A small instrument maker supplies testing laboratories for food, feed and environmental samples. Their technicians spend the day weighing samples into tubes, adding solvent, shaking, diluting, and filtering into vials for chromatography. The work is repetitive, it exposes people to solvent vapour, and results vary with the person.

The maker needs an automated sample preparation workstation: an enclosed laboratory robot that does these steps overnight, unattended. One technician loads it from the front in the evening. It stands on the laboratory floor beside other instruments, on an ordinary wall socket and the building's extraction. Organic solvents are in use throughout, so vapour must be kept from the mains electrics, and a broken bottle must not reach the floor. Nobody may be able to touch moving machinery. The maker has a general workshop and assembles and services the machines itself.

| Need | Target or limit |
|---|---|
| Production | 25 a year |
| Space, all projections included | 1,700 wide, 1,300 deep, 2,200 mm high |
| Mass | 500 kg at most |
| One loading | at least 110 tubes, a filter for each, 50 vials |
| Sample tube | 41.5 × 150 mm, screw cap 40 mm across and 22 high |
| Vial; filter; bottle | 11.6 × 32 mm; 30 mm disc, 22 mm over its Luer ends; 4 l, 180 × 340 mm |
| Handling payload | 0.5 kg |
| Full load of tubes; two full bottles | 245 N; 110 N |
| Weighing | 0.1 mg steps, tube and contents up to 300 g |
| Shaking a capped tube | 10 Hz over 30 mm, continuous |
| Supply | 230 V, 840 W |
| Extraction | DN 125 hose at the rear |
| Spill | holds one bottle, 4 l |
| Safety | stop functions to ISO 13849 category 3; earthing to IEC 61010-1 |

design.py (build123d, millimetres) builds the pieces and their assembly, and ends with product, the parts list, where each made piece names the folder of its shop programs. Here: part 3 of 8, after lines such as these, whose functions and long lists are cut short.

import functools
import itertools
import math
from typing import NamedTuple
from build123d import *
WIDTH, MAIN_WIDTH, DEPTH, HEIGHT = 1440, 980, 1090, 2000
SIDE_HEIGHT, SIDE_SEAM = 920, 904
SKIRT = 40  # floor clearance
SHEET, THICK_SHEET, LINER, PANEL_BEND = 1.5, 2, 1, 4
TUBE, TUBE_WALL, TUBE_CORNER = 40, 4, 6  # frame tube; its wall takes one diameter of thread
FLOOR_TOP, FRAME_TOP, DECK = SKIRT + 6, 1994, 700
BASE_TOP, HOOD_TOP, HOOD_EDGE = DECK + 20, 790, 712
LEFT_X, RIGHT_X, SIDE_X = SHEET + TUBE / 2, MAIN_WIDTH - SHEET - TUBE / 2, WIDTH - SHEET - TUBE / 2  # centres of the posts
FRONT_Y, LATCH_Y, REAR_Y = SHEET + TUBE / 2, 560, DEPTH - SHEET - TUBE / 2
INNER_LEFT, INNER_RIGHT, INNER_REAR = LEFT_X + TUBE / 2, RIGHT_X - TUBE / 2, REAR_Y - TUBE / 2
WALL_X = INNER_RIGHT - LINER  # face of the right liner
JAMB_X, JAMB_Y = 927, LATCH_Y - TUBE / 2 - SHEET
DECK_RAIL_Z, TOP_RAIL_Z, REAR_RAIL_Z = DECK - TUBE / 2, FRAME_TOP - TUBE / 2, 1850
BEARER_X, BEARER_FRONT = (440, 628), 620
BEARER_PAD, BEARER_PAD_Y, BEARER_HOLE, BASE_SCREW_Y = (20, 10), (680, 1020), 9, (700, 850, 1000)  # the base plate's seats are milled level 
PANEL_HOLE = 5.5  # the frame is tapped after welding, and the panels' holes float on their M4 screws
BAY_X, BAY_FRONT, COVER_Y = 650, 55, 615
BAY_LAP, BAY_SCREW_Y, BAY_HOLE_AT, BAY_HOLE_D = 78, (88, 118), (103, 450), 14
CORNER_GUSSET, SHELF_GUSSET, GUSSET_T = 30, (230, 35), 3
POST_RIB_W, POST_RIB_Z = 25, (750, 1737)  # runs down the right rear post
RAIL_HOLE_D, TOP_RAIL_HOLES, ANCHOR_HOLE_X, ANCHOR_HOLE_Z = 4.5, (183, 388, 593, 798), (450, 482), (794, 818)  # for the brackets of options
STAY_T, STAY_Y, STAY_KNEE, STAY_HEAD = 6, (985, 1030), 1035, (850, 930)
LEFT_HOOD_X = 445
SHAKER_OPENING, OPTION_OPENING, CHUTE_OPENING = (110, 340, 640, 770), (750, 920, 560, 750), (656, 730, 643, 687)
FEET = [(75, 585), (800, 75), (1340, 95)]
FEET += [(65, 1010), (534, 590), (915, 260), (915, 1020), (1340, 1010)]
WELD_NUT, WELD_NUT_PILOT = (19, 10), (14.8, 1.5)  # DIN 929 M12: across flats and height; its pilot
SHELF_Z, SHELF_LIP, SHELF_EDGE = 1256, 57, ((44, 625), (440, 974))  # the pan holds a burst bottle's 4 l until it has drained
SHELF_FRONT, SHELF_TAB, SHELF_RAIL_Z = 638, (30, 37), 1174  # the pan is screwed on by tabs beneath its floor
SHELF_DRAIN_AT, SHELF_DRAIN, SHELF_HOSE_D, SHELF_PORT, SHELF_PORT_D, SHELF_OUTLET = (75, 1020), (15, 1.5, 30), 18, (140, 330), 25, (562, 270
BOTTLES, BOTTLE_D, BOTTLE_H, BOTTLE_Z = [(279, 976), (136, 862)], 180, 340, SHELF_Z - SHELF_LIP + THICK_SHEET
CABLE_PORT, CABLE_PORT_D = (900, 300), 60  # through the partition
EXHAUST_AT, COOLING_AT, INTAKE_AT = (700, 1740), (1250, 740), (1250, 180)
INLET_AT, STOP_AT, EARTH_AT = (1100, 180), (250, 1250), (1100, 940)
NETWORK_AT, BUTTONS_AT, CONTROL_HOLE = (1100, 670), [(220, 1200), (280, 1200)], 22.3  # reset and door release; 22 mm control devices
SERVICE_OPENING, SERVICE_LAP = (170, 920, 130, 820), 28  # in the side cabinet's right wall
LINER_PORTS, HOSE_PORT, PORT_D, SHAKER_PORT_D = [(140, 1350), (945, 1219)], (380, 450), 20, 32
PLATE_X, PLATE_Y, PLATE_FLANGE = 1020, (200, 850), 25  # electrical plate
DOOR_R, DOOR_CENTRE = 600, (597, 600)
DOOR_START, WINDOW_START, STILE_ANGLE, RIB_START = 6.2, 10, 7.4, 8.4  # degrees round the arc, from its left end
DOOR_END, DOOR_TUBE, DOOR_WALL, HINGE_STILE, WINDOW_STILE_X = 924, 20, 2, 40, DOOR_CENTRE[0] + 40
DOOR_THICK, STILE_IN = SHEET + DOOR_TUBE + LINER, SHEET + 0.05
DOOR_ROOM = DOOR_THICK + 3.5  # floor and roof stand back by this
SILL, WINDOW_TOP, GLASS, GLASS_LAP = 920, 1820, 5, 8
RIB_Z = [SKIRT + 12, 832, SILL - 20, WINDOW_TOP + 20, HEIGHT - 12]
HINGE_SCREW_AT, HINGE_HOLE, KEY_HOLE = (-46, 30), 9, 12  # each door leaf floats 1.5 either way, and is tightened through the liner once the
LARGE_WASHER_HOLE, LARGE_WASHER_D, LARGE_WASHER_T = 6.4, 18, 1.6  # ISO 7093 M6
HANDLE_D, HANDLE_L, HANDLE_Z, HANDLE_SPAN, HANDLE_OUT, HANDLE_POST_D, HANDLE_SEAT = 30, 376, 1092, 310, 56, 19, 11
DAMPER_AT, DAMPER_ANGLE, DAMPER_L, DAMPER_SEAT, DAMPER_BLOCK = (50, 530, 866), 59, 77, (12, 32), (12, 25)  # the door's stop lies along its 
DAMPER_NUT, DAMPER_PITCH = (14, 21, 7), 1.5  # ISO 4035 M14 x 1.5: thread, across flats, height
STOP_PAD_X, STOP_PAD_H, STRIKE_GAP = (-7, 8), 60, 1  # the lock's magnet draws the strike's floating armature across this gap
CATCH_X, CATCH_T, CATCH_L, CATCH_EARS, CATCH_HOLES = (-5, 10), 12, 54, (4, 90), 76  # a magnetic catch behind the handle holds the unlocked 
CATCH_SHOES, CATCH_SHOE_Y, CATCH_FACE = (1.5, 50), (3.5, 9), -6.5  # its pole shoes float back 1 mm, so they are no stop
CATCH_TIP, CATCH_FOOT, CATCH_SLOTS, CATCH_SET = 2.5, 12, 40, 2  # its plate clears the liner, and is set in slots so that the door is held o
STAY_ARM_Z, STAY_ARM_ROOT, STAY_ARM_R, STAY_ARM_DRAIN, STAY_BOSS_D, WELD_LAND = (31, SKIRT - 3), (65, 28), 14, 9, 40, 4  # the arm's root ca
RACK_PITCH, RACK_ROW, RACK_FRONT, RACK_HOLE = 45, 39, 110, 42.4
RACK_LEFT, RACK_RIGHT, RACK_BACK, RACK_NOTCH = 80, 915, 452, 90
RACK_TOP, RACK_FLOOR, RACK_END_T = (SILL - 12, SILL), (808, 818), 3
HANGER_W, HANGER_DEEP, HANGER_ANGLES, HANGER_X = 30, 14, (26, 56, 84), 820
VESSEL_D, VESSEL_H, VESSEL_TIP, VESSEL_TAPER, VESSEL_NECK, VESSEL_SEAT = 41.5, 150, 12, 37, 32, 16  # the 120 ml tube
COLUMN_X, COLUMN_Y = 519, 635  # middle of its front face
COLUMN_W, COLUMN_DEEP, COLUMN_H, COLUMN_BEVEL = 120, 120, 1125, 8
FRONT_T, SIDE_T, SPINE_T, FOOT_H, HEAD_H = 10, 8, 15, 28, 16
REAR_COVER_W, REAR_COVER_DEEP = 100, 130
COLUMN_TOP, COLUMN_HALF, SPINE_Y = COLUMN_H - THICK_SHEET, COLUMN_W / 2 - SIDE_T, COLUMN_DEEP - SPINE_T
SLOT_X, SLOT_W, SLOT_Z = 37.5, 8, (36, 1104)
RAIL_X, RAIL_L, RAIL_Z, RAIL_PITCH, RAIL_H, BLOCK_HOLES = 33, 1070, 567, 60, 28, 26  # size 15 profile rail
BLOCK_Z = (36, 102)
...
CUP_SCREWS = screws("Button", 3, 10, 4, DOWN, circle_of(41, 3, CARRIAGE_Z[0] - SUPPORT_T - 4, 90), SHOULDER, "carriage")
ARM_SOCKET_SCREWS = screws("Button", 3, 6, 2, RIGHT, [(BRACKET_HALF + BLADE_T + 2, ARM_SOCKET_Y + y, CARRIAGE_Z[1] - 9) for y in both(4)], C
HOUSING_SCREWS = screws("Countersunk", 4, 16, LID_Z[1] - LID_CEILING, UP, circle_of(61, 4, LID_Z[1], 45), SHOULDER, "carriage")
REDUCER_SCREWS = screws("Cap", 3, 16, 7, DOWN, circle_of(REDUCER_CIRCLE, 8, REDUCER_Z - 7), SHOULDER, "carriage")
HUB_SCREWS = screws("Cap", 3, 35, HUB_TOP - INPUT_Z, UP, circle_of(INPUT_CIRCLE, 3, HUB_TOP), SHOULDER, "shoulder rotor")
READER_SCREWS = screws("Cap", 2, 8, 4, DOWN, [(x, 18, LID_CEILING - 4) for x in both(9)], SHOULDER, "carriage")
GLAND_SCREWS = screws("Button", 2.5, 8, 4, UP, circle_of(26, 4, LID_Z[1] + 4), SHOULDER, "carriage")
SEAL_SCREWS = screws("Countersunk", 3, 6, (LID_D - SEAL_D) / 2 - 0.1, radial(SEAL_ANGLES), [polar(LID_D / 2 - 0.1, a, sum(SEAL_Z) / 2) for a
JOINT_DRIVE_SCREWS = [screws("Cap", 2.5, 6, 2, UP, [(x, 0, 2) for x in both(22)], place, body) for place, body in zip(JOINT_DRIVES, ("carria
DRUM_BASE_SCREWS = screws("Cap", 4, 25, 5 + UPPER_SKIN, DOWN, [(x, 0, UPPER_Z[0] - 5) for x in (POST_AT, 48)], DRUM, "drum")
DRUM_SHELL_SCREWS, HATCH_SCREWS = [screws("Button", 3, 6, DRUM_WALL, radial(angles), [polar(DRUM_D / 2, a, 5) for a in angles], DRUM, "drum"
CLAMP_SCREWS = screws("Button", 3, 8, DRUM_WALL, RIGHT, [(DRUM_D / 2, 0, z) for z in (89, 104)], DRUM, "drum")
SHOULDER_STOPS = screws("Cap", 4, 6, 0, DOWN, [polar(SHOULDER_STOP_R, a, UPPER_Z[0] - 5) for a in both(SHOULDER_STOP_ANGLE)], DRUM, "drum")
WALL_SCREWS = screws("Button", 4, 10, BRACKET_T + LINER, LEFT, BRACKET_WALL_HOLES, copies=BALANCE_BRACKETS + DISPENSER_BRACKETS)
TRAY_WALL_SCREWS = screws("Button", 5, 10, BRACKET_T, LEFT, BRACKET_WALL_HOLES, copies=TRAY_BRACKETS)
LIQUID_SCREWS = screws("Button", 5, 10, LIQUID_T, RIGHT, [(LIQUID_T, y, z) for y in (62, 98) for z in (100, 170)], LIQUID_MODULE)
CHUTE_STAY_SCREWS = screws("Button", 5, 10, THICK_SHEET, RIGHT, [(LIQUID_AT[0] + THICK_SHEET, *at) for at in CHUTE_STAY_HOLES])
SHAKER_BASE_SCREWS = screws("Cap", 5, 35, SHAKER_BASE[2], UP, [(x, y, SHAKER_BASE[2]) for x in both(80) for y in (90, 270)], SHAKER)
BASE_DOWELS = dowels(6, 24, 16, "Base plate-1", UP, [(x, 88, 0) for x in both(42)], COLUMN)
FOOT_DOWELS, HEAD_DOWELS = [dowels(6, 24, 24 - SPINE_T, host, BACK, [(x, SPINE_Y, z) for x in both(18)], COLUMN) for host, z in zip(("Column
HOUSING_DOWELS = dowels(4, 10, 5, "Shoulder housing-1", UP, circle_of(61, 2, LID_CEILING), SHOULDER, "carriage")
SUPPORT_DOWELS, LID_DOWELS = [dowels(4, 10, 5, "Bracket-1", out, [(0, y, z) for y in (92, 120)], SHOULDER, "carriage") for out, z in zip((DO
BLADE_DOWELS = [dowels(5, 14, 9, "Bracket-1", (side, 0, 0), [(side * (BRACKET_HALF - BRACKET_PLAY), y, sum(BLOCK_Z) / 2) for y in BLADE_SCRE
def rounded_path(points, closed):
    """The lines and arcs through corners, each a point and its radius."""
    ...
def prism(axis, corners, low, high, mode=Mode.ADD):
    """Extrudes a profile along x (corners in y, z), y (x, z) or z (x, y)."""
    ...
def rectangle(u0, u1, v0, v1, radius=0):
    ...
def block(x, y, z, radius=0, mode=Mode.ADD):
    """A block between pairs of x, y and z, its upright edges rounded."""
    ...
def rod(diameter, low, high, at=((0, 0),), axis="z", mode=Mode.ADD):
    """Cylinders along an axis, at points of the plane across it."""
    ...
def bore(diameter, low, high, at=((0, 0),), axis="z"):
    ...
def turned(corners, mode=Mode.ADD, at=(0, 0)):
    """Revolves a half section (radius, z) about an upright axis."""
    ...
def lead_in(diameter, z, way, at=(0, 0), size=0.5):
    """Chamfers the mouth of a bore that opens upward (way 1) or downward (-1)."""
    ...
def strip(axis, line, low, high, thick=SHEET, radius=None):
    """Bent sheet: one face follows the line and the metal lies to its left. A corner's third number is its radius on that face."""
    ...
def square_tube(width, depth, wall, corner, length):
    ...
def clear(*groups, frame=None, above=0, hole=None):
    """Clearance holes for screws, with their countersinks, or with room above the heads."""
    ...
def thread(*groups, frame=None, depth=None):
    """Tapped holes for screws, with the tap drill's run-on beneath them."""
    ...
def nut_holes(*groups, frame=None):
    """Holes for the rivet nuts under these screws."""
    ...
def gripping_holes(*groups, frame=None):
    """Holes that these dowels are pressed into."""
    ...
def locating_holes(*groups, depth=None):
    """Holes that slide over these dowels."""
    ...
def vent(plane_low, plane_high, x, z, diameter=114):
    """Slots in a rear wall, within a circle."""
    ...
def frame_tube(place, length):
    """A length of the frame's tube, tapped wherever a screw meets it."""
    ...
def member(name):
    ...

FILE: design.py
def rear_rail(name, holes):
    """A rail of the rear wall, with holes in its front face."""
    with BuildPart() as tube:
        frame_tube(*MEMBERS[name])
        bore(RAIL_HOLE_D, -TUBE, 0, [(0, x - INNER_LEFT) for x in holes], "x")
    return tube.part


def make_rear_rail():
    return rear_rail("Rear rail", ANCHOR_HOLE_X)


def make_rear_top_rail():
    return rear_rail("Rear top rail", TOP_RAIL_HOLES)


def make_lamp_rail():
    return member("Lamp rail")


def make_bearer():
    with BuildPart() as bearer:
        square_tube(TUBE, TUBE, TUBE_WALL, TUBE_CORNER, INNER_REAR - BEARER_FRONT)
        bore(BEARER_HOLE, -TUBE, 0, [(0, y - BEARER_FRONT) for y in BASE_SCREW_Y], "y")  # the pad's taps run out here
    return bearer.part

def make_bearer_pad():
    with BuildPart() as pad:
        block(both(BEARER_PAD[0] / 2), BEARER_PAD_Y, (-BEARER_PAD[1], 0))
        thread(BASE_SCREWS, frame=BEARER_PADS[0], depth=BEARER_PAD[1] + 1)
    return pad.part


def damper_root(z):
    """Where the block's mitre meets the latch post."""
    slant = math.radians(90 - DAMPER_ANGLE)
    return (INNER_LEFT - DAMPER_AT[0]) / math.cos(slant) - z * math.tan(slant)


def make_damper_block():
    (front, rear), (overhang, height) = DAMPER_SEAT, DAMPER_BLOCK
    with BuildPart() as seat:
        prism("y", [(overhang, front), (overhang, rear), (damper_root(rear), rear), (damper_root(front), front)], *both(height / 2))
        bore(DAMPER_NUT[0], front, rear)
    return seat.part


def make_stay_boss():  # anchors the door's stay under the floor plate
    with BuildPart() as boss:
        rod(STAY_BOSS_D, STAY_ARM_Z[0], SKIRT)
        bore(STAY_ANCHOR_SCREW.size, STAY_ARM_Z[0], SKIRT)
    return boss.part


def make_leg():
    with BuildPart() as leg:
        square_tube(TUBE, TUBE, TUBE_WALL, TUBE_CORNER, DECK - BEARER_PAD[1] - TUBE - FLOOR_TOP)
    return leg.part


def door_front(depth, inset):
    """The plan's edge behind the door, from the latch post to the hinge post."""
    return [(inset, JAMB_Y + inset, 5), (INNER_LEFT, JAMB_Y + inset), *door_line(depth, door_angle(depth, x=INNER_LEFT), JAMB_X + inset), (JAMB_X + inset, inset, 5)]


def make_floor_plate():
    with BuildPart() as plate:
        prism("z", [*door_front(DOOR_ROOM, SHEET), (WIDTH - SHEET, SHEET, 5), (WIDTH - SHEET, DEPTH - SHEET, 5), (SHEET, DEPTH - SHEET, 5)], SKIRT, FLOOR_TOP)
        bore(WELD_NUT_PILOT[0] + 0.2, SKIRT, FLOOR_TOP, FEET)
        thread(PLATE_SCREWS, SHAKER_BASE_SCREWS, EARTH_SCREW, frame=CABINET, depth=8)
    return plate.part


def make_base_plate():
    with BuildPart() as plate:
        block(BASE_PLATE[:2], BASE_PLATE[2:], (DECK, BASE_TOP), 4)
        block((COLUMN_X - 34, COLUMN_X + 34), (COLUMN_Y + SCREW_Y - 34, COLUMN_Y + SCREW_Y + 48), (DECK, BASE_TOP), 9, CUT)
        bore(BASE_PORT_D, DECK, BASE_TOP, BASE_PORTS)
        bore(5.5, DECK, BASE_TOP, [(COLUMN_X + SWITCH_LEAD_AT[0], COLUMN_Y + SWITCH_LEAD_AT[1])])
        clear(BASE_SCREWS, above=8)
        clear(FOOT_SCREWS, frame=CABINET)
        clear(REAR_COVER_SCREWS, frame=CABINET)
        gripping_holes(BASE_DOWELS, frame=CABINET)
    return plate.part


# ================================================================ panels
def make_left_panel():
    with BuildPart() as panel:
        strip("z", [(LEFT_X - 0.25, DEPTH), (0, DEPTH), (0, JAMB_Y), (INNER_LEFT - 2, JAMB_Y)], SKIRT, HEIGHT, radius=PANEL_BEND)
        clear(LEFT_JAMB_SCREWS, LEFT_REAR_SCREWS, hole=PANEL_HOLE)
    return panel.part


def make_right_panel():
    with BuildPart() as panel:
        strip("z", [(JAMB_X, 0), (MAIN_WIDTH, 0), (MAIN_WIDTH, DEPTH), (RIGHT_X + 0.25, DEPTH)], SKIRT, HEIGHT, radius=PANEL_BEND)
        block((MAIN_WIDTH - 10, MAIN_WIDTH), (-1, DEPTH + 1), (SKIRT, FLOOR_TOP + 0.5), mode=CUT)  # straddles the floor plate
        block((RIGHT_X, MAIN_WIDTH), (DEPTH - 5, DEPTH + 1), (SKIRT, FLOOR_TOP + 0.5), mode=CUT)
        clear(RIGHT_REAR_SCREWS, SHELL_FRONT_SCREWS, SHELL_REAR_SCREWS, PLATE_SPACERS, hole=PANEL_HOLE)
        clear(HINGE_POST_SCREWS, hole=HINGE_HOLE)
        clear(PANEL_EARTH_SCREW)
        bore(CABLE_PORT_D, MAIN_WIDTH - 5, MAIN_WIDTH + 1, [CABLE_PORT], "x")
        bore(CONTROL_HOLE, MAIN_WIDTH - 5, MAIN_WIDTH + 1, [STOP_AT, *BUTTONS_AT], "x")
    return panel.part


def make_rear_panel():
    with BuildPart() as panel:
        prism("y", rectangle(LEFT_X + 0.25, RIGHT_X - 0.25, SKIRT, HEIGHT, 2), DEPTH - SHEET, DEPTH)
        clear(REAR_SCREWS, SHELF_REAR_SCREWS, hole=PANEL_HOLE)
        clear(PUMP_SCREWS, SAMPLE_LOOP_SCREWS, FLOW_SWITCH_SCREWS, FAN_SCREWS[0], frame=CABINET)
        vent(DEPTH - 5, DEPTH + 1, *EXHAUST_AT)
        vent(DEPTH - 5, DEPTH + 1, 250, INTAKE_AT[1])
        bore(RAIL_HOLE_D, DEPTH - 5, DEPTH + 1, [(x + 15, z) for x in ANCHOR_HOLE_X for z in ANCHOR_HOLE_Z], "y")
    return panel.part


def make_roof():
    with BuildPart() as roof:
        prism("z", [*door_front(DOOR_ROOM, 2), (MAIN_WIDTH - 2, 2, 5), (MAIN_WIDTH - 2, DEPTH - 2, 5), (2, DEPTH - 2, 5)], FRAME_TOP, FRAME_TOP + THICK_SHEET)
        clear(ROOF_SCREWS, hole=PANEL_HOLE)
    return roof.part


def make_roof_fascia():
    with BuildPart() as fascia:
        strip("z", door_line(DOOR_ROOM + 3, 14, JAMB_X), FRAME_TOP - 25, FRAME_TOP, THICK_SHEET)
    return fascia.part


def make_wall_liner():
    with BuildPart() as liner:
        prism("x", rectangle(FRONT_Y + TUBE / 2 + 6, INNER_REAR - 1, HOOD_TOP + 0.5, FRAME_TOP - 2, 2), WALL_X, INNER_RIGHT)
        clear(LINER_SCREWS, WALL_SCREWS, STAY_SCREWS, hole=PANEL_HOLE)
        block((WALL_X - 1, INNER_RIGHT + 1), (LATCH_Y - TUBE / 2 - 1, LATCH_Y + TUBE / 2 + 1), (FRAME_TOP - TUBE - 1, FRAME_TOP), mode=CUT)
        bore(PORT_D, WALL_X - 1, INNER_RIGHT + 1, LINER_PORTS, "x")
    return liner.part


def make_side_shell():
    with BuildPart() as shell:
        strip("z", [(MAIN_WIDTH, 35), (MAIN_WIDTH, 0), (WIDTH, 0), (WIDTH, DEPTH), (MAIN_WIDTH, DEPTH), (MAIN_WIDTH, DEPTH - 35)], SKIRT, SIDE_SEAM)
        for y in ((-1, 36), (DEPTH - 36, DEPTH + 1)):  # the return flanges stop above the floor plate
            block((MAIN_WIDTH - 1, MAIN_WIDTH + 6), y, (SKIRT, FLOOR_TOP + 0.5), mode=CUT)
        clear(SHELL_FRONT_SCREWS, SHELL_REAR_SCREWS, SHELL_POST_SCREWS, hole=PANEL_HOLE)
        clear(FAN_SCREWS[1], frame=CABINET)
        vent(DEPTH - 5, DEPTH + 1, *COOLING_AT)
        vent(DEPTH - 5, DEPTH + 1, *INTAKE_AT)
        bore(CONTROL_HOLE, DEPTH - 5, DEPTH + 1, [NETWORK_AT], "y")
        prism("y", rectangle(INLET_AT[0] - 14, INLET_AT[0] + 14, INLET_AT[1] - 24, INLET_AT[1] + 24, 1), DEPTH - 5, DEPTH + 1, CUT)  # IEC C14 inlet with switch
        prism("x", rectangle(*SERVICE_OPENING, 10), WIDTH - 5, WIDTH + 1, CUT)
        nut_holes(SERVICE_SCREWS)
    return shell.part


def make_service_cover():
    y0, y1, z0, z1 = SERVICE_OPENING
    with BuildPart() as cover:
        prism("x", rectangle(y0 - SERVICE_LAP, y1 + SERVICE_LAP, z0 - SERVICE_LAP, z1 + SERVICE_LAP, 10), WIDTH, WIDTH + SHEET)
        clear(SERVICE_SCREWS)
    return cover.part


def make_side_lid():
    edge, relief = SIDE_SEAM + 0.5, 2 * SHEET + 0.5
    with BuildPart() as lid:
        strip("x", [(DEPTH, edge), (DEPTH, SIDE_HEIGHT), (0, SIDE_HEIGHT), (0, edge)], MAIN_WIDTH + 0.5, WIDTH - relief)
        strip("y", [(WIDTH, edge), (WIDTH, SIDE_HEIGHT), (WIDTH - 50, SIDE_HEIGHT)], relief, DEPTH - relief)
        clear(SIDE_LID_SCREWS)
    return lid.part


def make_electrical_plate():
    top, relief, (front, rear) = SIDE_HEIGHT - SHEET, 2 * THICK_SHEET + 0.5, PLATE_Y
    with BuildPart() as plate:
        strip("y", [(PLATE_X + 40, top), (PLATE_X, top), (PLATE_X, FLOOR_TOP), (PLATE_X + 40, FLOOR_TOP)], front + relief, rear - relief, THICK_SHEET)
        strip("z", [(PLATE_X + PLATE_FLANGE, rear), (PLATE_X, rear), (PLATE_X, front), (PLATE_X + PLATE_FLANGE, front)], FLOOR_TOP + relief, top - relief, THICK_SHEET)
        clear(PLATE_SCREWS, PLATE_STAY_SCREWS)
        nut_holes(*UNIT_SCREWS.values(), DIN_SCREWS, frame=CABINET)
    return plate.part


def make_left_hood():
    left, rear, relief = INNER_LEFT + 1.5, INNER_REAR - 1.5, 2 * SHEET + 0.5
    with BuildPart() as hood:
        strip("y", [(LEFT_HOOD_X, BASE_TOP + 1), (LEFT_HOOD_X, HOOD_TOP), (left, HOOD_TOP), (left, DECK + SHEET), (LEFT_X - 10, DECK + SHEET)], COVER_Y + relief, rear - relief)
        strip("x", [(REAR_Y + 10, DECK + SHEET), (rear, DECK + SHEET), (rear, HOOD_TOP), (rear - 50, HOOD_TOP)], left + relief, BASE_PLATE[0] - 2)
        strip("x", [(COVER_Y + 50, HOOD_TOP), (COVER_Y, HOOD_TOP), (COVER_Y, HOOD_EDGE)], left + relief, LEFT_HOOD_X - relief)
        block((BASE_PLATE[0] - 2, BASE_PLATE[0] + 1), (rear - 7, rear), (HOOD_TOP - 5, HOOD_TOP + 1), mode=CUT)
        block(SHAKER_OPENING[:2], SHAKER_OPENING[2:], (HOOD_TOP - 5, HOOD_TOP + 1), 10, CUT)
        bore(SHELF_PORT_D, HOOD_TOP - 5, HOOD_TOP + 1, [SHELF_DRAIN_AT])
        clear(LEFT_HOOD_SCREWS, hole=PANEL_HOLE)
    return hood.part


def make_right_hood():
    right, rear, relief = WALL_X - 0.5, INNER_REAR - 1.5, 2 * SHEET + 0.5
    with BuildPart() as hood:
        strip("y", [(RIGHT_X + 10, DECK + SHEET), (right, DECK + SHEET), (right, HOOD_TOP), (BAY_X, HOOD_TOP), (BAY_X, HOOD_EDGE)], BAY_FRONT + relief, rear - relief)
        strip("x", [(REAR_Y + 10, DECK + SHEET), (rear, DECK + SHEET), (rear, HOOD_TOP), (BAY_FRONT, HOOD_TOP), (BAY_FRONT, HOOD_EDGE)], BAY_X + relief, right - relief)
        for opening in (OPTION_OPENING, CHUTE_OPENING):
            block(opening[:2], opening[2:], (HOOD_TOP - 5, HOOD_TOP + 1), 5, CUT)
        clear(RIGHT_HOOD_SCREWS, hole=PANEL_HOLE)
    return hood.part


def make_lower_cover():
    with BuildPart() as cover:
        strip("z", [(INNER_LEFT + SHEET, LATCH_Y - 12), (INNER_LEFT + SHEET, COVER_Y), (BAY_X, COVER_Y), (BAY_X, BAY_FRONT)], FLOOR_TOP, DECK - 1)
        prism("x", rectangle(SPOUT_FLANGE[1] - 24, SPOUT_FLANGE[1] + 22, SPOUT_FLANGE[2] - 27, SPOUT_FLANGE[2] + 24, 10), BAY_X - 1, BAY_X + 3, CUT)
        bore(PORT_D, COVER_Y - 1, COVER_Y + 3, [HOSE_PORT], "y")
        bore(SHELF_PORT_D, COVER_Y - 1, COVER_Y + 3, [SHELF_PORT], "y")
        bore(BAY_HOLE_D, BAY_X - 1, BAY_X + 5, [BAY_HOLE_AT], "x")
        clear(COVER_LEFT_SCREWS, BAY_SCREWS, SPOUT_SCREWS)
    return cover.part


def make_bay_front():  # laps behind the lower cover
    with BuildPart() as front:
        strip("z", [(BAY_X + SHEET, BAY_FRONT + BAY_LAP), (BAY_X + SHEET, BAY_FRONT), (INNER_RIGHT - SHEET, BAY_FRONT), (INNER_RIGHT - SHEET, 24)], FLOOR_TOP, DECK - 1)
        bore(BAY_HOLE_D, BAY_X - 1, BAY_X + 5, [BAY_HOLE_AT], "x")
        clear(COVER_RIGHT_SCREWS)
        nut_holes(BAY_SCREWS)
    return front.part


def make_balance_stay():  # props the balance's rail on the right hood
    (front, rear), (head_front, head_rear), top = STAY_Y, STAY_HEAD, BALANCE_RAIL_Z + 15
    with BuildPart() as stay:
        prism("x", [(front, HOOD_TOP, 2), (rear, HOOD_TOP, 2), (rear, STAY_KNEE + 25, 10), (head_rear, top - 35, 10), (head_rear, top, 4), (head_front, top, 4), (head_front, top - 38, 10), (front, STAY_KNEE, 10)], WALL_X - STAY_T, WALL_X)
        clear(STAY_SCREWS)
    return stay.part


def web_plate(length, depth):
    prism("y", [(0, 0), (length, 0), (length, -GUSSET_T), (GUSSET_T, -depth), (0, -depth)], 0, GUSSET_T)


def make_corner_gusset():
    with BuildPart() as plate:
        web_plate(CORNER_GUSSET, CORNER_GUSSET)
    return plate.part


def make_post_rib():
    low, top = POST_RIB_Z
    with BuildPart() as rib:
        prism("y", [(0, low), (POST_RIB_W, low), (POST_RIB_W, top - POST_RIB_W + GUSSET_T), (GUSSET_T, top), (0, top)], 0, GUSSET_T)
    return rib.part


def make_shelf_gusset():
    with BuildPart() as plate:
        web_plate(*SHELF_GUSSET)
    return plate.part


CORNER_GUSSETS = [Location((x, INNER_REAR + y, REAR_RAIL_Z - TUBE / 2), (0, 0, a)) for x, y, a in ((INNER_RIGHT, TUBE_CORNER + GUSSET_T + 1, 180), (INNER_LEFT, TUBE_CORNER + 1, 0))]
SHELF_ANGLE = math.degrees(math.atan2(SHELF_EDGE[1][1] - SHELF_EDGE[0][1], SHELF_EDGE[1][0] - SHELF_EDGE[0][0]))
SHELF_GUSSET_PLACE = Location((*SHELF_EDGE[0], SHELF_Z - SHELF_LIP), (0, 0, SHELF_ANGLE)) * Pos(24, 2 * THICK_SHEET + 1, 0)
SHELF_LOW, SHELF_RIGHT, SHELF_REAR = SHELF_Z - SHELF_LIP, SHELF_EDGE[1][0], DEPTH - SHEET
SHELF_KNEE = SHELF_EDGE[0][0] + (SHELF_FRONT - SHELF_EDGE[0][1]) / math.tan(math.radians(SHELF_ANGLE))


def make_bottle_shelf():  # the floor of a pan, seal-welded all round inside its wall and rim
    t = THICK_SHEET
    knee, corner = (t * math.tan(math.radians(turn / 2)) for turn in (SHELF_ANGLE, 90 - SHELF_ANGLE))
    left, front, right, rear = INNER_LEFT + t, SHELF_FRONT + t, SHELF_RIGHT - t, SHELF_REAR - t
    with BuildPart() as shelf:
        prism("z", [(left, front), (SHELF_KNEE - knee, front, t), (right, SHELF_EDGE[1][1] + corner, t), (right, rear), (left, rear, t)], SHELF_LOW, BOTTLE_Z)
        bore(SHELF_DRAIN[0] + 0.1, SHELF_LOW, BOTTLE_Z, [SHELF_DRAIN_AT])
    return shelf.part


def make_shelf_rim():
    with BuildPart() as rim:
        strip("z", [(INNER_LEFT + THICK_SHEET, SHELF_FRONT), (SHELF_KNEE, SHELF_FRONT), SHELF_EDGE[1], (SHELF_RIGHT, SHELF_REAR - THICK_SHEET)], SHELF_LOW, SHELF_Z, THICK_SHEET)
    return rim.part


def make_shelf_wall():
    width, drop = SHELF_TAB

    def tab(middle):
        return rectangle(middle - width / 2, middle + width / 2, SHELF_LOW - drop, 0, 4)[:2] + [(middle + side * width / 2, SHELF_LOW) for side in (1, -1)]

    with BuildPart() as wall:
        strip("z", [(SHELF_RIGHT, SHELF_REAR), (INNER_LEFT, SHELF_REAR), (INNER_LEFT, SHELF_FRONT)], SHELF_LOW, SHELF_Z, THICK_SHEET)
        for seat in SHELF_SIDE_SCREWS.places:
            prism("x", tab(seat.position.Y), INNER_LEFT, INNER_LEFT + THICK_SHEET)
        for seat in SHELF_REAR_SCREWS.places:
            prism("y", tab(seat.position.X), SHELF_REAR - THICK_SHEET, SHELF_REAR)
        clear(SHELF_SIDE_SCREWS, hole=PANEL_HOLE)
        nut_holes(SHELF_REAR_SCREWS)
    return wall.part


def make_shelf_drain():
    diameter, wall, length = SHELF_DRAIN
    with BuildPart() as stub:
        rod(diameter, -length, 0)
        bore(diameter - 2 * wall, -length, 0)
    return stub.part


# ================================================================ door
def door_sheet(depth, thick, start):
    """Skin or liner: rolled to the door's arc, with the window's opening."""
    strip("z", door_line(depth, start, DOOR_END), SKIRT, HEIGHT, thick)
    prism("z", [DOOR_CENTRE, on_door(WINDOW_START, -200), (-200, -200), on_door(90, -200)], SILL, WINDOW_TOP, CUT)


def make_door_skin():
    with BuildPart() as skin:
        door_sheet(0, SHEET, DOOR_START)
        clear(HINGE_DOOR_SCREWS, hole=HINGE_HOLE)
        clear(HANDLE_SCREWS, frame=CABINET)
    return skin.part


def make_door_liner():
    with BuildPart() as liner:
        door_sheet(DOOR_THICK - LINER, LINER, DOOR_START + 0.4)
        clear(*DOOR_LINER_SCREWS, STRIKE_SCREWS, HANGER_SCREWS, RACK_STILE_SCREWS)
        clear(STOP_PAD_SCREWS, CATCH_SCREWS, frame=CABINET)
        bore(KEY_HOLE, DOOR_THICK - LINER, DOOR_THICK, HINGE_HOLES, "y")
    return liner.part


RIB_PLACES = [Pos(0, 0, z) for z in RIB_Z]
RIB_END = DOOR_END - HINGE_STILE
LATCH_STILE = door_place(STILE_ANGLE, STILE_IN + DOOR_TUBE / 2, SKIRT + 2)
HINGE_STILE_PLACE = Pos(DOOR_END - HINGE_STILE / 2, SHEET + DOOR_TUBE / 2, STAY_ARM_Z[1])
WINDOW_STILE = Pos(WINDOW_STILE_X, SHEET + DOOR_TUBE / 2, RIB_Z[2] + DOOR_TUBE / 2)
STILE_L, HINGE_STILE_L = HEIGHT - SKIRT - 4, HEIGHT - 2 - STAY_ARM_Z[1]


def door_rib():
    line = door_line(SHEET + DOOR_TUBE / 2, RIB_START, RIB_END)
    path = rounded_path([(Vector(*p[:2]), p[2] if len(p) > 2 else 0) for p in line], False)
    with BuildSketch(Plane(origin=(RIB_END, line[-1][1], 0), x_dir=BACK, z_dir=RIGHT)) as section:
        RectangleRounded(DOOR_TUBE, DOOR_TUBE, 2 * DOOR_WALL)
        RectangleRounded(DOOR_TUBE - 2 * DOOR_WALL, DOOR_TUBE - 2 * DOOR_WALL, DOOR_WALL, mode=CUT)
    sweep(section.sketch, path)


def make_edge_rib():  # top and bottom
    with BuildPart() as rib:
        door_rib()
        nut_holes(RIB_SCREWS, frame=RIB_PLACES[0])
    return rib.part


def make_rack_rib():
    with BuildPart() as rib:
        door_rib()
        nut_holes(HANGER_SCREWS, frame=RIB_PLACES[1])
    return rib.part


def make_head_rib():
    with BuildPart() as rib:
        door_rib()
    return rib.part


def make_latch_stile():
    with BuildPart() as stile:
        square_tube(DOOR_TUBE, DOOR_TUBE, DOOR_WALL, 2 * DOOR_WALL, STILE_L)
        clear(HANDLE_SCREWS._replace(grip=DOOR_WALL), frame=LATCH_STILE, above=DOOR_TUBE)
        nut_holes(STRIKE_SCREWS, STOP_PAD_SCREWS, CATCH_SCREWS, frame=LATCH_STILE)
    return stile.part


def make_hinge_stile():
    holes = [(x - HINGE_STILE_PLACE.position.X, z - HINGE_STILE_PLACE.position.Z) for x, z in HINGE_HOLES]
    with BuildPart() as stile:
        square_tube(HINGE_STILE, DOOR_TUBE, DOOR_WALL, 2 * DOOR_WALL, HINGE_STILE_L)
        bore(HINGE_HOLE, -DOOR_TUBE, 0, holes, "y")
        bore(LARGE_WASHER_D + 1, 0, DOOR_TUBE, holes, "y")
        nut_holes(STILE_SCREWS, RACK_STILE_SCREWS, frame=HINGE_STILE_PLACE)
    return stile.part


def make_stay_arm():  # welded across the hinge stile's foot, it swings under the floor plate
    left, (length, width) = RIB_END - WELD_LAND, STAY_ARM_ROOT
    heading = math.degrees(math.atan2(STAY_PIN[1], STAY_PIN[0] - RIB_END))
    nose = [(*polar(STAY_ARM_R * math.sqrt(2), heading + side, centre=STAY_PIN), STAY_ARM_R - 2) for side in both(45)]
    with BuildPart() as arm:
        prism("z", [(left, width, WELD_LAND), (left, 0, WELD_LAND), (left + length, 0, STAY_ARM_R), *nose], *STAY_ARM_Z)
        bore(STAY_ARM_DRAIN, *STAY_ARM_Z, [tuple(HINGE_STILE_PLACE.position)[:2]])
        bore(STAY_PIN_SCREW.size, *STAY_ARM_Z, [STAY_PIN])
    return arm.part


def make_window_stile():
    with BuildPart() as stile:
        square_tube(DOOR_TUBE, DOOR_TUBE, DOOR_WALL, 2 * DOOR_WALL, RIB_Z[3] - RIB_Z[2] - DOOR_TUBE)
        nut_holes(WINDOW_STILE_SCREWS, frame=WINDOW_STILE)
    return stile.part


STOP_PAD_SLANT = DAMPER_ANGLE - STILE_ANGLE


def stop_pad_face(x):
    """How far the pad's mitre stands off the liner."""
    nose = (STOP_PAD.inverse() * DAMPER).position
    return nose.Y + (x - nose.X) * math.tan(math.radians(STOP_PAD_SLANT))

def make_stop_pad():  # meets the damper squarely
    with BuildPart() as pad:
        prism("z", [(x, 0) for x in STOP_PAD_X] + [(x, stop_pad_face(x)) for x in STOP_PAD_X[::-1]], *both(STOP_PAD_H / 2))
        clear(STOP_PAD_SCREWS, above=40)
    return pad.part


def make_catch_plate():  # reaches round the jamb and lies flat on both pole shoes
    tip, outside = (CATCH * Pos(CATCH_FACE, CATCH_TIP)).position, INNER_LEFT + THICK_SHEET
    knee = tip.Y + (outside - tip.X) * math.tan(math.radians(STILE_ANGLE))
    width = CLEARANCE[CATCH_PLATE_SCREWS.size]
    with BuildPart() as plate:
        strip("z", [(tip.X, tip.Y), (outside, knee), (outside, LATCH_Y + CATCH_FOOT)], HANDLE_Z - CATCH_L / 2, HANDLE_Z + CATCH_L / 2, THICK_SHEET)
        with BuildSketch(Plane.YZ.offset(INNER_LEFT)):
            with Locations(*[(seat.position.Y, seat.position.Z) for seat in CATCH_PLATE_SCREWS.places]):
                SlotCenterToCenter(2 * CATCH_SET, width)
        extrude(amount=THICK_SHEET, mode=CUT)
    return plate.part


def make_handle_bar():
    r, half = HANDLE_D / 2, HANDLE_L / 2
    with BuildPart() as bar:
        turned([(0, -half), (r - 0.3, -half), (r, 0.3 - half), (r, half - 0.3), (r - 0.3, half), (0, half)])
        bore(HANDLE_POST_D + 0.2, HANDLE_SEAT, r + 1, [(0, z) for z in both(HANDLE_SPAN / 2)], "x")
        thread(HANDLE_SCREWS, frame=HANDLE_BAR)
    return bar.part


HANDLE_BAR = HANDLE * facing((0, 0, HANDLE_OUT), RIGHT, DOWN)


def make_handle_post():
    r, length = HANDLE_POST_D / 2, HANDLE_OUT - HANDLE_SEAT
    with BuildPart() as post:
        turned([(0, 0), (r - 0.4, 0), (r, 0.4), (r, length - 0.4), (r - 0.4, length), (0, length)])
        bore(CLEARANCE[6], 0, length)
    return post.part


def rack_plate(z):
    depth = DOOR_THICK + 1.5
    prism("z", [(RACK_LEFT, RACK_BACK, 3), *door_line(depth, door_angle(depth, x=RACK_LEFT), RACK_RIGHT - 37), (RACK_RIGHT - 27, depth + 6, 7), (RACK_RIGHT, depth + 6), (RACK_RIGHT, RACK_BACK, 3)], *z)
    bore(2 * RACK_NOTCH, *z, [(COLUMN_X, COLUMN_Y - SHOULDER_OUT)])
    thread(BACK_PLATE_SCREWS, RACK_END_SCREWS)


def make_rack_top():
    beside_notch = [place for place in BACK_PLATE_SCREWS.places if abs(place.position.X - COLUMN_X) < NOTCH_HALF + RACK_PITCH]
    with BuildPart() as plate:
        rack_plate(RACK_TOP)
        bore(RACK_HOLE, *RACK_TOP, RACK_PLACES.values())
        thread(BACK_PLATE_SCREWS._replace(places=beside_notch), depth=RACK_HOLE / 2)  # these two are tapped through into a tube's bore
        clear(RACK_TOP_SCREWS)
    return plate.part


def make_rack_floor():
    with BuildPart() as plate:
        rack_plate(RACK_FLOOR)
        bore(VESSEL_SEAT, *RACK_FLOOR, RACK_PLACES.values())
        clear(RACK_FLOOR_SCREWS)
    return plate.part


def make_rack_hanger():
    with BuildPart() as hanger:
        block(both(HANGER_W / 2), (0, HANGER_DEEP), (0, RACK_TOP[0] - RACK_FLOOR[1]))
        clear(HANGER_SCREWS, frame=HANGERS[0], above=8)
        thread(RACK_TOP_SCREWS, RACK_FLOOR_SCREWS, frame=HANGERS[0])
    return hanger.part


def make_rack_end_plate():  # carries the rack's rear edge from the hinge stile
    outside = RACK_RIGHT + RACK_END_T
    with BuildPart() as plate:
        strip("z", [(outside - 25, DOOR_THICK), (outside, DOOR_THICK), (outside, RACK_BACK)], RACK_FLOOR[0], RACK_TOP[1], RACK_END_T)
        clear(RACK_END_SCREWS, RACK_STILE_SCREWS)
    return plate.part


def make_rack_back_plate():
    with BuildPart() as plate:
        prism("y", rectangle(*both(BACK_PLATE_L / 2 - 3), -4, RACK_TOP[1] - RACK_FLOOR[0], 2), 0, SHEET)
        clear(BACK_PLATE_SCREWS, frame=BACK_PLATES[0])
    return plate.part


# ================================================================ column
def make_column_foot():
    with BuildPart() as foot:
        block(both(COLUMN_HALF), (FRONT_T, SPINE_Y), (0, FOOT_H))
        bore(28, 0, SCREW_SHOULDER, [(0, SCREW_Y)])
        bore(24, 0, FOOT_H, [(0, SCREW_Y)])
        lead_in(28, 0, -1, (0, SCREW_Y))
        thread(FOOT_SCREWS, SERVO_SCREWS, SPINE_SCREWS, FRONT_SCREWS, *SIDE_SCREWS)
        bore(4, 0, FOOT_H, BUFFER_AT[:1])
        bore(5.5, 0, FOOT_H, [SWITCH_LEAD_AT])
        gripping_holes(FOOT_DOWELS)
        locating_holes(BASE_DOWELS)
    return foot.part


def make_column_head():
    low = COLUMN_TOP - HEAD_H
    with BuildPart() as head:
        block(both(COLUMN_HALF), (FRONT_T, SPINE_Y), (low, COLUMN_TOP))
        bore(26, low, low + 10, [(0, SCREW_Y)])  # the top bearing floats as the screw warms
        bore(22, low, COLUMN_TOP, [(0, SCREW_Y)])
        lead_in(26, low, -1, (0, SCREW_Y))
        thread(COLUMN_CAP_SCREWS, SPINE_SCREWS, FRONT_SCREWS, *SIDE_SCREWS)
        bore(4, low, COLUMN_TOP, BUFFER_AT[1:])
        gripping_holes(HEAD_DOWELS)
    return head.part


def make_spine():
    with BuildPart() as spine:
        block(both(COLUMN_HALF), (SPINE_Y, COLUMN_DEEP), (0, COLUMN_TOP))
        block(both(RAIL_X - RAIL_W / 2), (SPINE_Y - DATUM_H, SPINE_Y), (FOOT_H + 2, COLUMN_TOP - HEAD_H - 1))  # the rails' seats and shoulders are milled in one set-up
        prism("y", rectangle(-7, 7, 165, 1104, 7), SPINE_Y - DATUM_H, COLUMN_DEEP, CUT)
        locating_holes(FOOT_DOWELS, HEAD_DOWELS)
        thread(RAIL_SCREWS, frame=COLUMN, depth=SPINE_T + 1)
        thread(*SIDE_SCREWS)
        thread(CLIP_SCREWS[0], frame=COLUMN)
        clear(SPINE_SCREWS, above=8)
    return spine.part


def column_side(side):
    block(sorted((side * COLUMN_HALF, side * COLUMN_W / 2)), (FRONT_T, COLUMN_DEEP), (0, COLUMN_TOP))
    bore(GREASE_HOLE_D, -COLUMN_W, COLUMN_W, [(GREASE_Y, z) for z in GREASE_HOLE_Z], "x")
    clear(SIDE_SCREWS[side > 0])


def make_column_left():
    with BuildPart() as side:
        column_side(-1)
        thread(TRAY_WALL_SCREWS, frame=COLUMN, depth=SIDE_T + 1)
    return side.part


def make_column_right():
    with BuildPart() as side:
        column_side(1)
        thread(LIQUID_SCREWS, CHUTE_STAY_SCREWS, frame=COLUMN, depth=SIDE_T + 1)
    return side.part


FRONT_SIDE = [(COLUMN_W / 2 - COLUMN_BEVEL, 0), (COLUMN_W / 2, COLUMN_BEVEL), (COLUMN_W / 2, FRONT_T)]
FRONT_SECTION = FRONT_SIDE + [(-x, y) for x, y in FRONT_SIDE[::-1]]


def make_column_front():
    with BuildPart() as front:
        prism("z", FRONT_SECTION, 0, COLUMN_TOP)
        for x in both(SLOT_X):
            prism("y", rectangle(x - SLOT_W / 2, x + SLOT_W / 2, *SLOT_Z, SLOT_W / 2), 0, FRONT_T, CUT)
        clear(FRONT_SCREWS, SENSOR_SCREWS)
    return front.part


def make_column_cap():
    half, narrow, rear = COLUMN_W / 2, REAR_COVER_W / 2, COLUMN_DEEP + REAR_COVER_DEEP
    side = [(half - COLUMN_BEVEL, 0), (half, COLUMN_BEVEL), (half, COLUMN_DEEP, 2), (narrow, COLUMN_DEEP, 2), (narrow, rear, 4)]
    with BuildPart() as cap:
        prism("z", side + [(-x, *rest) for x, *rest in side[::-1]], COLUMN_TOP, COLUMN_H)
        clear(COLUMN_CAP_SCREWS, CAP_REAR_SCREWS)
    return cap.part


def make_column_rear_cover():  # in two like halves
    half, rear, t = REAR_COVER_W / 2, COLUMN_DEEP + REAR_COVER_DEEP, THICK_SHEET
    relief = 2 * t + 0.5
    with BuildPart() as cover:
        strip("z", [(half, COLUMN_DEEP), (half, rear), (0.25, rear)], relief, COLUMN_TOP - relief, t)
        strip("x", [(rear - 24, 0), (rear, 0), (rear, COLUMN_TOP), (rear - 24, COLUMN_TOP)], 0.25, half - relief, t)
        nut_holes(CAP_REAR_SCREWS, REAR_COVER_SCREWS)
    return cover.part


def make_motor_lantern():
    with BuildPart() as lantern:
        block(both(33), both(33), (-LANTERN_H, 0), 9)
        rod(27.9, 0, SCREW_SHOULDER - 16)
        bore(24, -LANTERN_H, 10)
        bore(36, -LANTERN_H, -6)
        bore(SERVO_PILOT, -LANTERN_H, 3.5 - LANTERN_H)
        lead_in(SERVO_PILOT, -LANTERN_H, -1)
        bore(9, -34, 0, [(COUPLING_SCREW_X, z) for z in COUPLING_SCREW_Z], "y")  # the key reaches the coupling here
        clear(SERVO_SCREWS, frame=SCREW_AXIS)
    return lantern.part


CARRIAGE_HALF, CARRIAGE_BACK = COLUMN_HALF - 1.5, SPINE_Y - RAIL_H
GREASE_PORTS = [(x, z + BLOCK_PORT_X) for x in both(RAIL_X) for z in BLOCK_Z]
NIPPLES = [(1 if x > 0 else -1, x, z) for x, z in (*GREASE_PORTS, (0, NUT_PORT_Z))]  # each one's side, and where its way ends


def make_carriage():
    back, at = CARRIAGE_BACK, [(0, SCREW_Y)]
    with BuildPart() as carriage:
        block(both(CARRIAGE_HALF), (back - 12, back), CARRIAGE_Z)
        block(both(BRACKET_HALF), (CARRIAGE_FRONT, back), CARRIAGE_Z)
        bore(NUT_D, CARRIAGE_Z[0], NUT_SEAT_Z, at)
        bore(20, *CARRIAGE_Z, at)
        lead_in(NUT_D, CARRIAGE_Z[0], -1, at[0])
        clear(BLOCK_SCREWS, frame=CARRIAGE, above=60)
        thread(NUT_SCREWS, *BLADE_INNER_SCREWS, CABLE_ARM_SCREWS, CLIP_SCREWS[2], frame=CARRIAGE)
        for side, x, z in NIPPLES:
            bore(GREASE_WAY, *sorted((x - side * GREASE_WAY, side * CARRIAGE_HALF)), [(GREASE_Y, z)], "x")
            bore(NIPPLE[0] - DOWEL_PRESS, *sorted((side * (CARRIAGE_HALF - NIPPLE[1]), side * CARRIAGE_HALF)), [(GREASE_Y, z)], "x")
        bore(GREASE_PORT, GREASE_Y, back, GREASE_PORTS, "y")
        bore(WAY_PLUG[0] - DOWEL_PRESS, SCREW_Y, back, [(0, NUT_PORT_Z)], "y")
    return carriage.part


def make_cable_arm():  # reaches through the spine and carries the moving end of the loop
    pad = CABLE_ARM_END - 20
    with BuildPart() as arm:
        prism("z", [(6, 53, 2), (6, CABLE_ARM_END, 2), (-20, CABLE_ARM_END, 2), (-20, pad, 2), (-6, pad, 4), (-6, 53, 2)], CARRIAGE_Z[1], CARRIAGE_Z[1] + CABLE_ARM_T)
        clear(CABLE_ARM_SCREWS)
        thread(CLIP_SCREWS[1], frame=CARRIAGE)
    return arm.part


BLADES = [CARRIAGE * Pos(side * BRACKET_HALF, 0, sum(BLOCK_Z) / 2) * Rot(0, 90 - 90 * side, 0) for side in both(1)]


def make_blade():
    front, r = BRACKET_Y[0] + 4 - SHOULDER_OUT, BLADE_SLOT / 2
    slot = [(front, r + 1), (front + 2, r), (BLADE_SCREW_Y[1][1] + r, r, r)]  # flared; its end sets the arm's reach
    with BuildPart() as blade:
        prism("x", rectangle(front, 62, *both(62), 3), 0, BLADE_T)
        prism("x", slot + [(y, -z, *rest) for y, z, *rest in slot[::-1]], 0, BLADE_T, CUT)
        clear(BLADE_INNER_SCREWS[1], BLADE_OUTER_SCREWS[1], frame=BLADES[1])
        thread(ARM_SOCKET_SCREWS, frame=BLADES[1], depth=BLADE_T + 1)
    return blade.part


# ================================================================ shoulder
def make_bracket():
    with BuildPart() as bracket:
        block(both(BRACKET_HALF - BRACKET_PLAY), BRACKET_Y, CARRIAGE_Z)
        chamfer(bracket.faces().sort_by(Axis.Y)[-1].edges(), BRACKET_LEAD_IN)
        prism("y", rectangle(-20, 20, 24, 108, 9), BRACKET_Y[0] + 12, BRACKET_Y[1], CUT)
        thread(*BLADE_OUTER_SCREWS, LID_SCREWS, SUPPORT_SCREWS, frame=SHOULDER)
        gripping_holes(LID_DOWELS, SUPPORT_DOWELS, *BLADE_DOWELS, frame=SHOULDER)
    return bracket.part


def teardrop(radius, half, y, end, z, blend):
    """A disc on the axis, drawn out to a neck of that half width from y to end."""
    angle = math.degrees(math.atan2(y, half) - math.acos(radius / math.hypot(half, y)))
    side = [(*polar(radius / math.cos(math.radians(90 + angle) / 2), (angle - 90) / 2), radius), (half, y, blend), (half, end, 3)]
    prism("z", side + [(-x, *rest) for x, *rest in side[::-1]], *z)


def make_lid():
    with BuildPart() as lid:
        teardrop(LID_D / 2, NECK_HALF, NECK_Y, BRACKET_Y[1], LID_Z, 12)
        chamfer(lid.faces().sort_by(Axis.Z)[-1].edges(), LID_CHAMFER)
        block(both(50), (BRACKET_Y[0] - 0.5, 140), (LID_Z[0], CARRIAGE_Z[1]), mode=CUT)
        bore(SEAL_D, LID_Z[0], SEAL_Z[1])  # overlaps the drum as a labyrinth
        bore(LID_BORE, LID_Z[0], LID_CEILING)
        bore(CABLE_TUBE_SEAT, *LID_Z)
        clear(LID_SCREWS, above=20)
        clear(HOUSING_SCREWS, SEAL_SCREWS)
        locating_holes(HOUSING_DOWELS, LID_DOWELS)
        thread(GLAND_SCREWS, READER_SCREWS, JOINT_DRIVE_SCREWS[0], frame=SHOULDER, depth=None)
    return lid.part


def make_seal_ring():
    with BuildPart() as ring:
        rod(SEAL_D - 0.1, *SEAL_Z)
        bore(SEAL_BORE, *SEAL_Z)
        thread(SEAL_SCREWS, depth=6)
    return ring.part


def make_lower_support():
    z = (CARRIAGE_Z[0] - SUPPORT_T, CARRIAGE_Z[0])
    with BuildPart() as support:
        prism("z", rectangle(*both(SUPPORT_R), -SUPPORT_R, BRACKET_Y[1], SUPPORT_R)[:2] + rectangle(*both(SUPPORT_R), 0, BRACKET_Y[1], 3)[2:], *z)
        bore(25, *z)
        bore(4, *z, [(0, SHOULDER_STOP_R)])
        clear(SUPPORT_SCREWS)
        thread(CUP_SCREWS, depth=SUPPORT_T + 1)
        locating_holes(SUPPORT_DOWELS, depth=SUPPORT_T + 1)
    return support.part


def make_pivot_cup():  # centres itself on the pivot's bearing, and is tightened last
    top = CARRIAGE_Z[0] - SUPPORT_T
    with BuildPart() as cup:
        turned([(0, PIVOT_Z - 4), (13, PIVOT_Z - 4), (17, PIVOT_Z - 1), (17, top - 4), (24, top - 4), (24, top), (0, top)])
        bore(28, PIVOT_Z - 1, top)  # this bearing floats; the reducer's locates the drum
        lead_in(28, top, 1)
        clear(CUP_SCREWS)
    return cup.part


def make_shoulder_housing():
    r, seat = REDUCER_D / 2, REDUCER_Z + 27
    with BuildPart() as housing:
        turned([(0, REDUCER_Z), (r - 0.5, REDUCER_Z), (r, REDUCER_Z + 0.5), (r, REDUCER_Z + 16), (r - 2, REDUCER_Z + 18), (r - 2, LID_CEILING - 0.5), (r - 2.5, LID_CEILING), (0, LID_CEILING)])
        bore(REDUCER_BODY, REDUCER_Z, seat)
        bore(STATOR_D + 0.05, STACK_Z[0], LID_CEILING)
        bore(STATOR_D - 2, REDUCER_Z, LID_CEILING)
        lead_in(REDUCER_BODY, REDUCER_Z, -1)
        lead_in(STATOR_D + 0.05, LID_CEILING, 1)
        bore(12, -r, 0, [(0, LID_CEILING - 9)], "y")
        thread(HOUSING_SCREWS, REDUCER_SCREWS)
        gripping_holes(HOUSING_DOWELS)
    return housing.part


def make_rotor_hub():
    r = ROTOR_BORE / 2 - 0.015
    with BuildPart() as hub:
        turned([(0, INPUT_Z - 3), (16, INPUT_Z - 3), (16, STACK_Z[0]), (r, STACK_Z[0]), (r, HUB_TOP - 0.4), (r - 0.4, HUB_TOP), (0, HUB_TOP)])
        bore(INPUT_D, INPUT_Z - 3, INPUT_Z)
        bore(REDUCER_BORE, INPUT_Z, HUB_TOP)
        lead_in(INPUT_D, INPUT_Z - 3, -1, size=0.4)
        clear(HUB_SCREWS)
    return hub.part


def make_cable_gland():
    z = LID_Z[1]
    with BuildPart() as gland:
        turned([(0, z), (17, z), (17, z + 4), (9.5, z + 4), (9.5, z + 9), (8.5, z + 10), (0, z + 10)])
        bore(CABLE_TUBE_SEAT, z, CABLE_TUBE_Z[1])  # the tube is glued against this shoulder
        bore(CABLE_TUBE_D - 2, z, z + 10)
        bore(SLEEVE_D, z + 10 - SLEEVE_L, z + 10)
        clear(GLAND_SCREWS)
    return gland.part


def make_cable_tube():  # lines the spinning bore
    with BuildPart() as tube:
        rod(CABLE_TUBE_D, *CABLE_TUBE_Z)
        bore(CABLE_TUBE_D - 2, *CABLE_TUBE_Z)
        bore(7, -CABLE_TUBE_D, 0, [(0, LID_CEILING - 5)], "y")
    return tube.part


def driver_slot(low, high):
    """Takes a slip ring's rotor along by its flats."""
    with BuildSketch(Plane.XY.offset(low)) as slot:
        SlotOverall(*DRIVER_SLOT)
    extrude(slot.sketch, amount=high - low, mode=CUT)


BUSH_FLOOR = CABLE_TUBE_Z[0] - SLIP_COLLAR[1] - 0.5
BUSH_LIP_Z = (BUSH_FLOOR - BUSH_LIP_T, BUSH_FLOOR)


def make_shoulder_bush():  # turns with the arm on the cable tube's end; its lip drives the slip ring
    r, low, top = SHOULDER_BUSH_D / 2 + 0.04, BUSH_LIP_Z[0], OUTPUT_Z - 0.5
    with BuildPart() as bush:
        turned([(0, low), (r - 0.5, low), (r, low + 0.5), (r, top), (0, top)])
        bore(CABLE_TUBE_SEAT, BUSH_FLOOR, top)
        driver_slot(*BUSH_LIP_Z)
        lead_in(CABLE_TUBE_SEAT, top, 1, size=1)
    return bush.part


def make_drum_base():
    r, top = DRUM_D / 2 - DRUM_WALL - 0.05, UPPER_Z[0]
    with BuildPart() as base:
        turned([(0, 0), (r, 0), (r, top - 0.5), (r - 0.5, top), (0, top)])
        bore(2 * r - 16, 0, top - 5)
        bore(8, 0, top)
        clear(DRUM_BASE_SCREWS)
        thread(DRUM_SHELL_SCREWS, HATCH_SCREWS, depth=10)
        thread(JOINT_DRIVE_SCREWS[1], frame=DRUM, depth=6)
        thread(SHOULDER_STOPS, depth=6)
    return base.part


def make_pivot_pin():  # pressed through the drum's base, it pilots that in the arm's floor
    shoulder, top = UPPER_Z[0] - 5, UPPER_Z[0] + UPPER_SKIN - 1
    with BuildPart() as pin:
        turned([(0, PIVOT_Z), (5.5, PIVOT_Z), (6.005, PIVOT_Z + 0.5), (6.005, PIVOT_Z + 8), (8, PIVOT_Z + 8), (8, shoulder), (4.02, shoulder), (4.02, UPPER_Z[0] - 0.5), (3.99, UPPER_Z[0]), (3.99, top - 0.5), (3.5, top), (0, top)])
    return pin.part


ARM_GAP = math.degrees(math.asin((UPPER_W / 2 + 0.3) / (DRUM_D / 2 - DRUM_WALL)))


def drum_wall(middle, sweep):
    """So many degrees of the drum's wall, about a middle angle."""
    with BuildSketch(Plane(origin=(0, 0, 0), x_dir=polar(1, middle - sweep / 2, 0), z_dir=polar(1, middle - sweep / 2 - 90, 0))) as section:
        with Locations(((DRUM_D - DRUM_WALL) / 2, DRUM_H / 2)):
            Rectangle(DRUM_WALL, DRUM_H)
    revolve(section.sketch, Axis.Z, sweep)


def make_drum_hatch():  # lets a hand reach the elbow's motor, belt and drive
    with BuildPart() as hatch:
        drum_wall(180, HATCH_SWEEP)
        clear(HATCH_SCREWS)
    return hatch.part

def make_drum_shell():
    with BuildPart() as shell:
        drum_wall(0, SHELL_SWEEP)
        prism("z", [(0, 0), polar(DRUM_D, -ARM_GAP), polar(DRUM_D, ARM_GAP)], 0, UPPER_Z[1] + 0.6, CUT)
        bore(CONDUIT_D + 0.5, 0, DRUM_D, [(0, CONDUIT_Z)], "x")
        clear(DRUM_SHELL_SCREWS, CLAMP_SCREWS)
    return shell.part


def make_conduit_clamp():
    face = math.sqrt((DRUM_D / 2 - DRUM_WALL) ** 2 - 10**2)
    with BuildPart() as clamp:
        block((face - 8, face), both(10), (CONDUIT_Z - 11, 110))
        bore(SLEEVE_D, 0, DRUM_D, [(0, CONDUIT_Z)], "x")
        thread(CLAMP_SCREWS, depth=10)
    return clamp.part


# ================================================================ upper arm and elbow
ELBOW_SEAT = THIN_BEARING[1] - BEARING_PRESS


def link_outline(start, end, width, corner=0):
    """A link in plan: square at start, round about end."""
    r = width / 2
    far = end + math.copysign(r, end - start)
    return [(start, -r, corner), (far, -r, r), (far, r, r), (start, r, corner)]
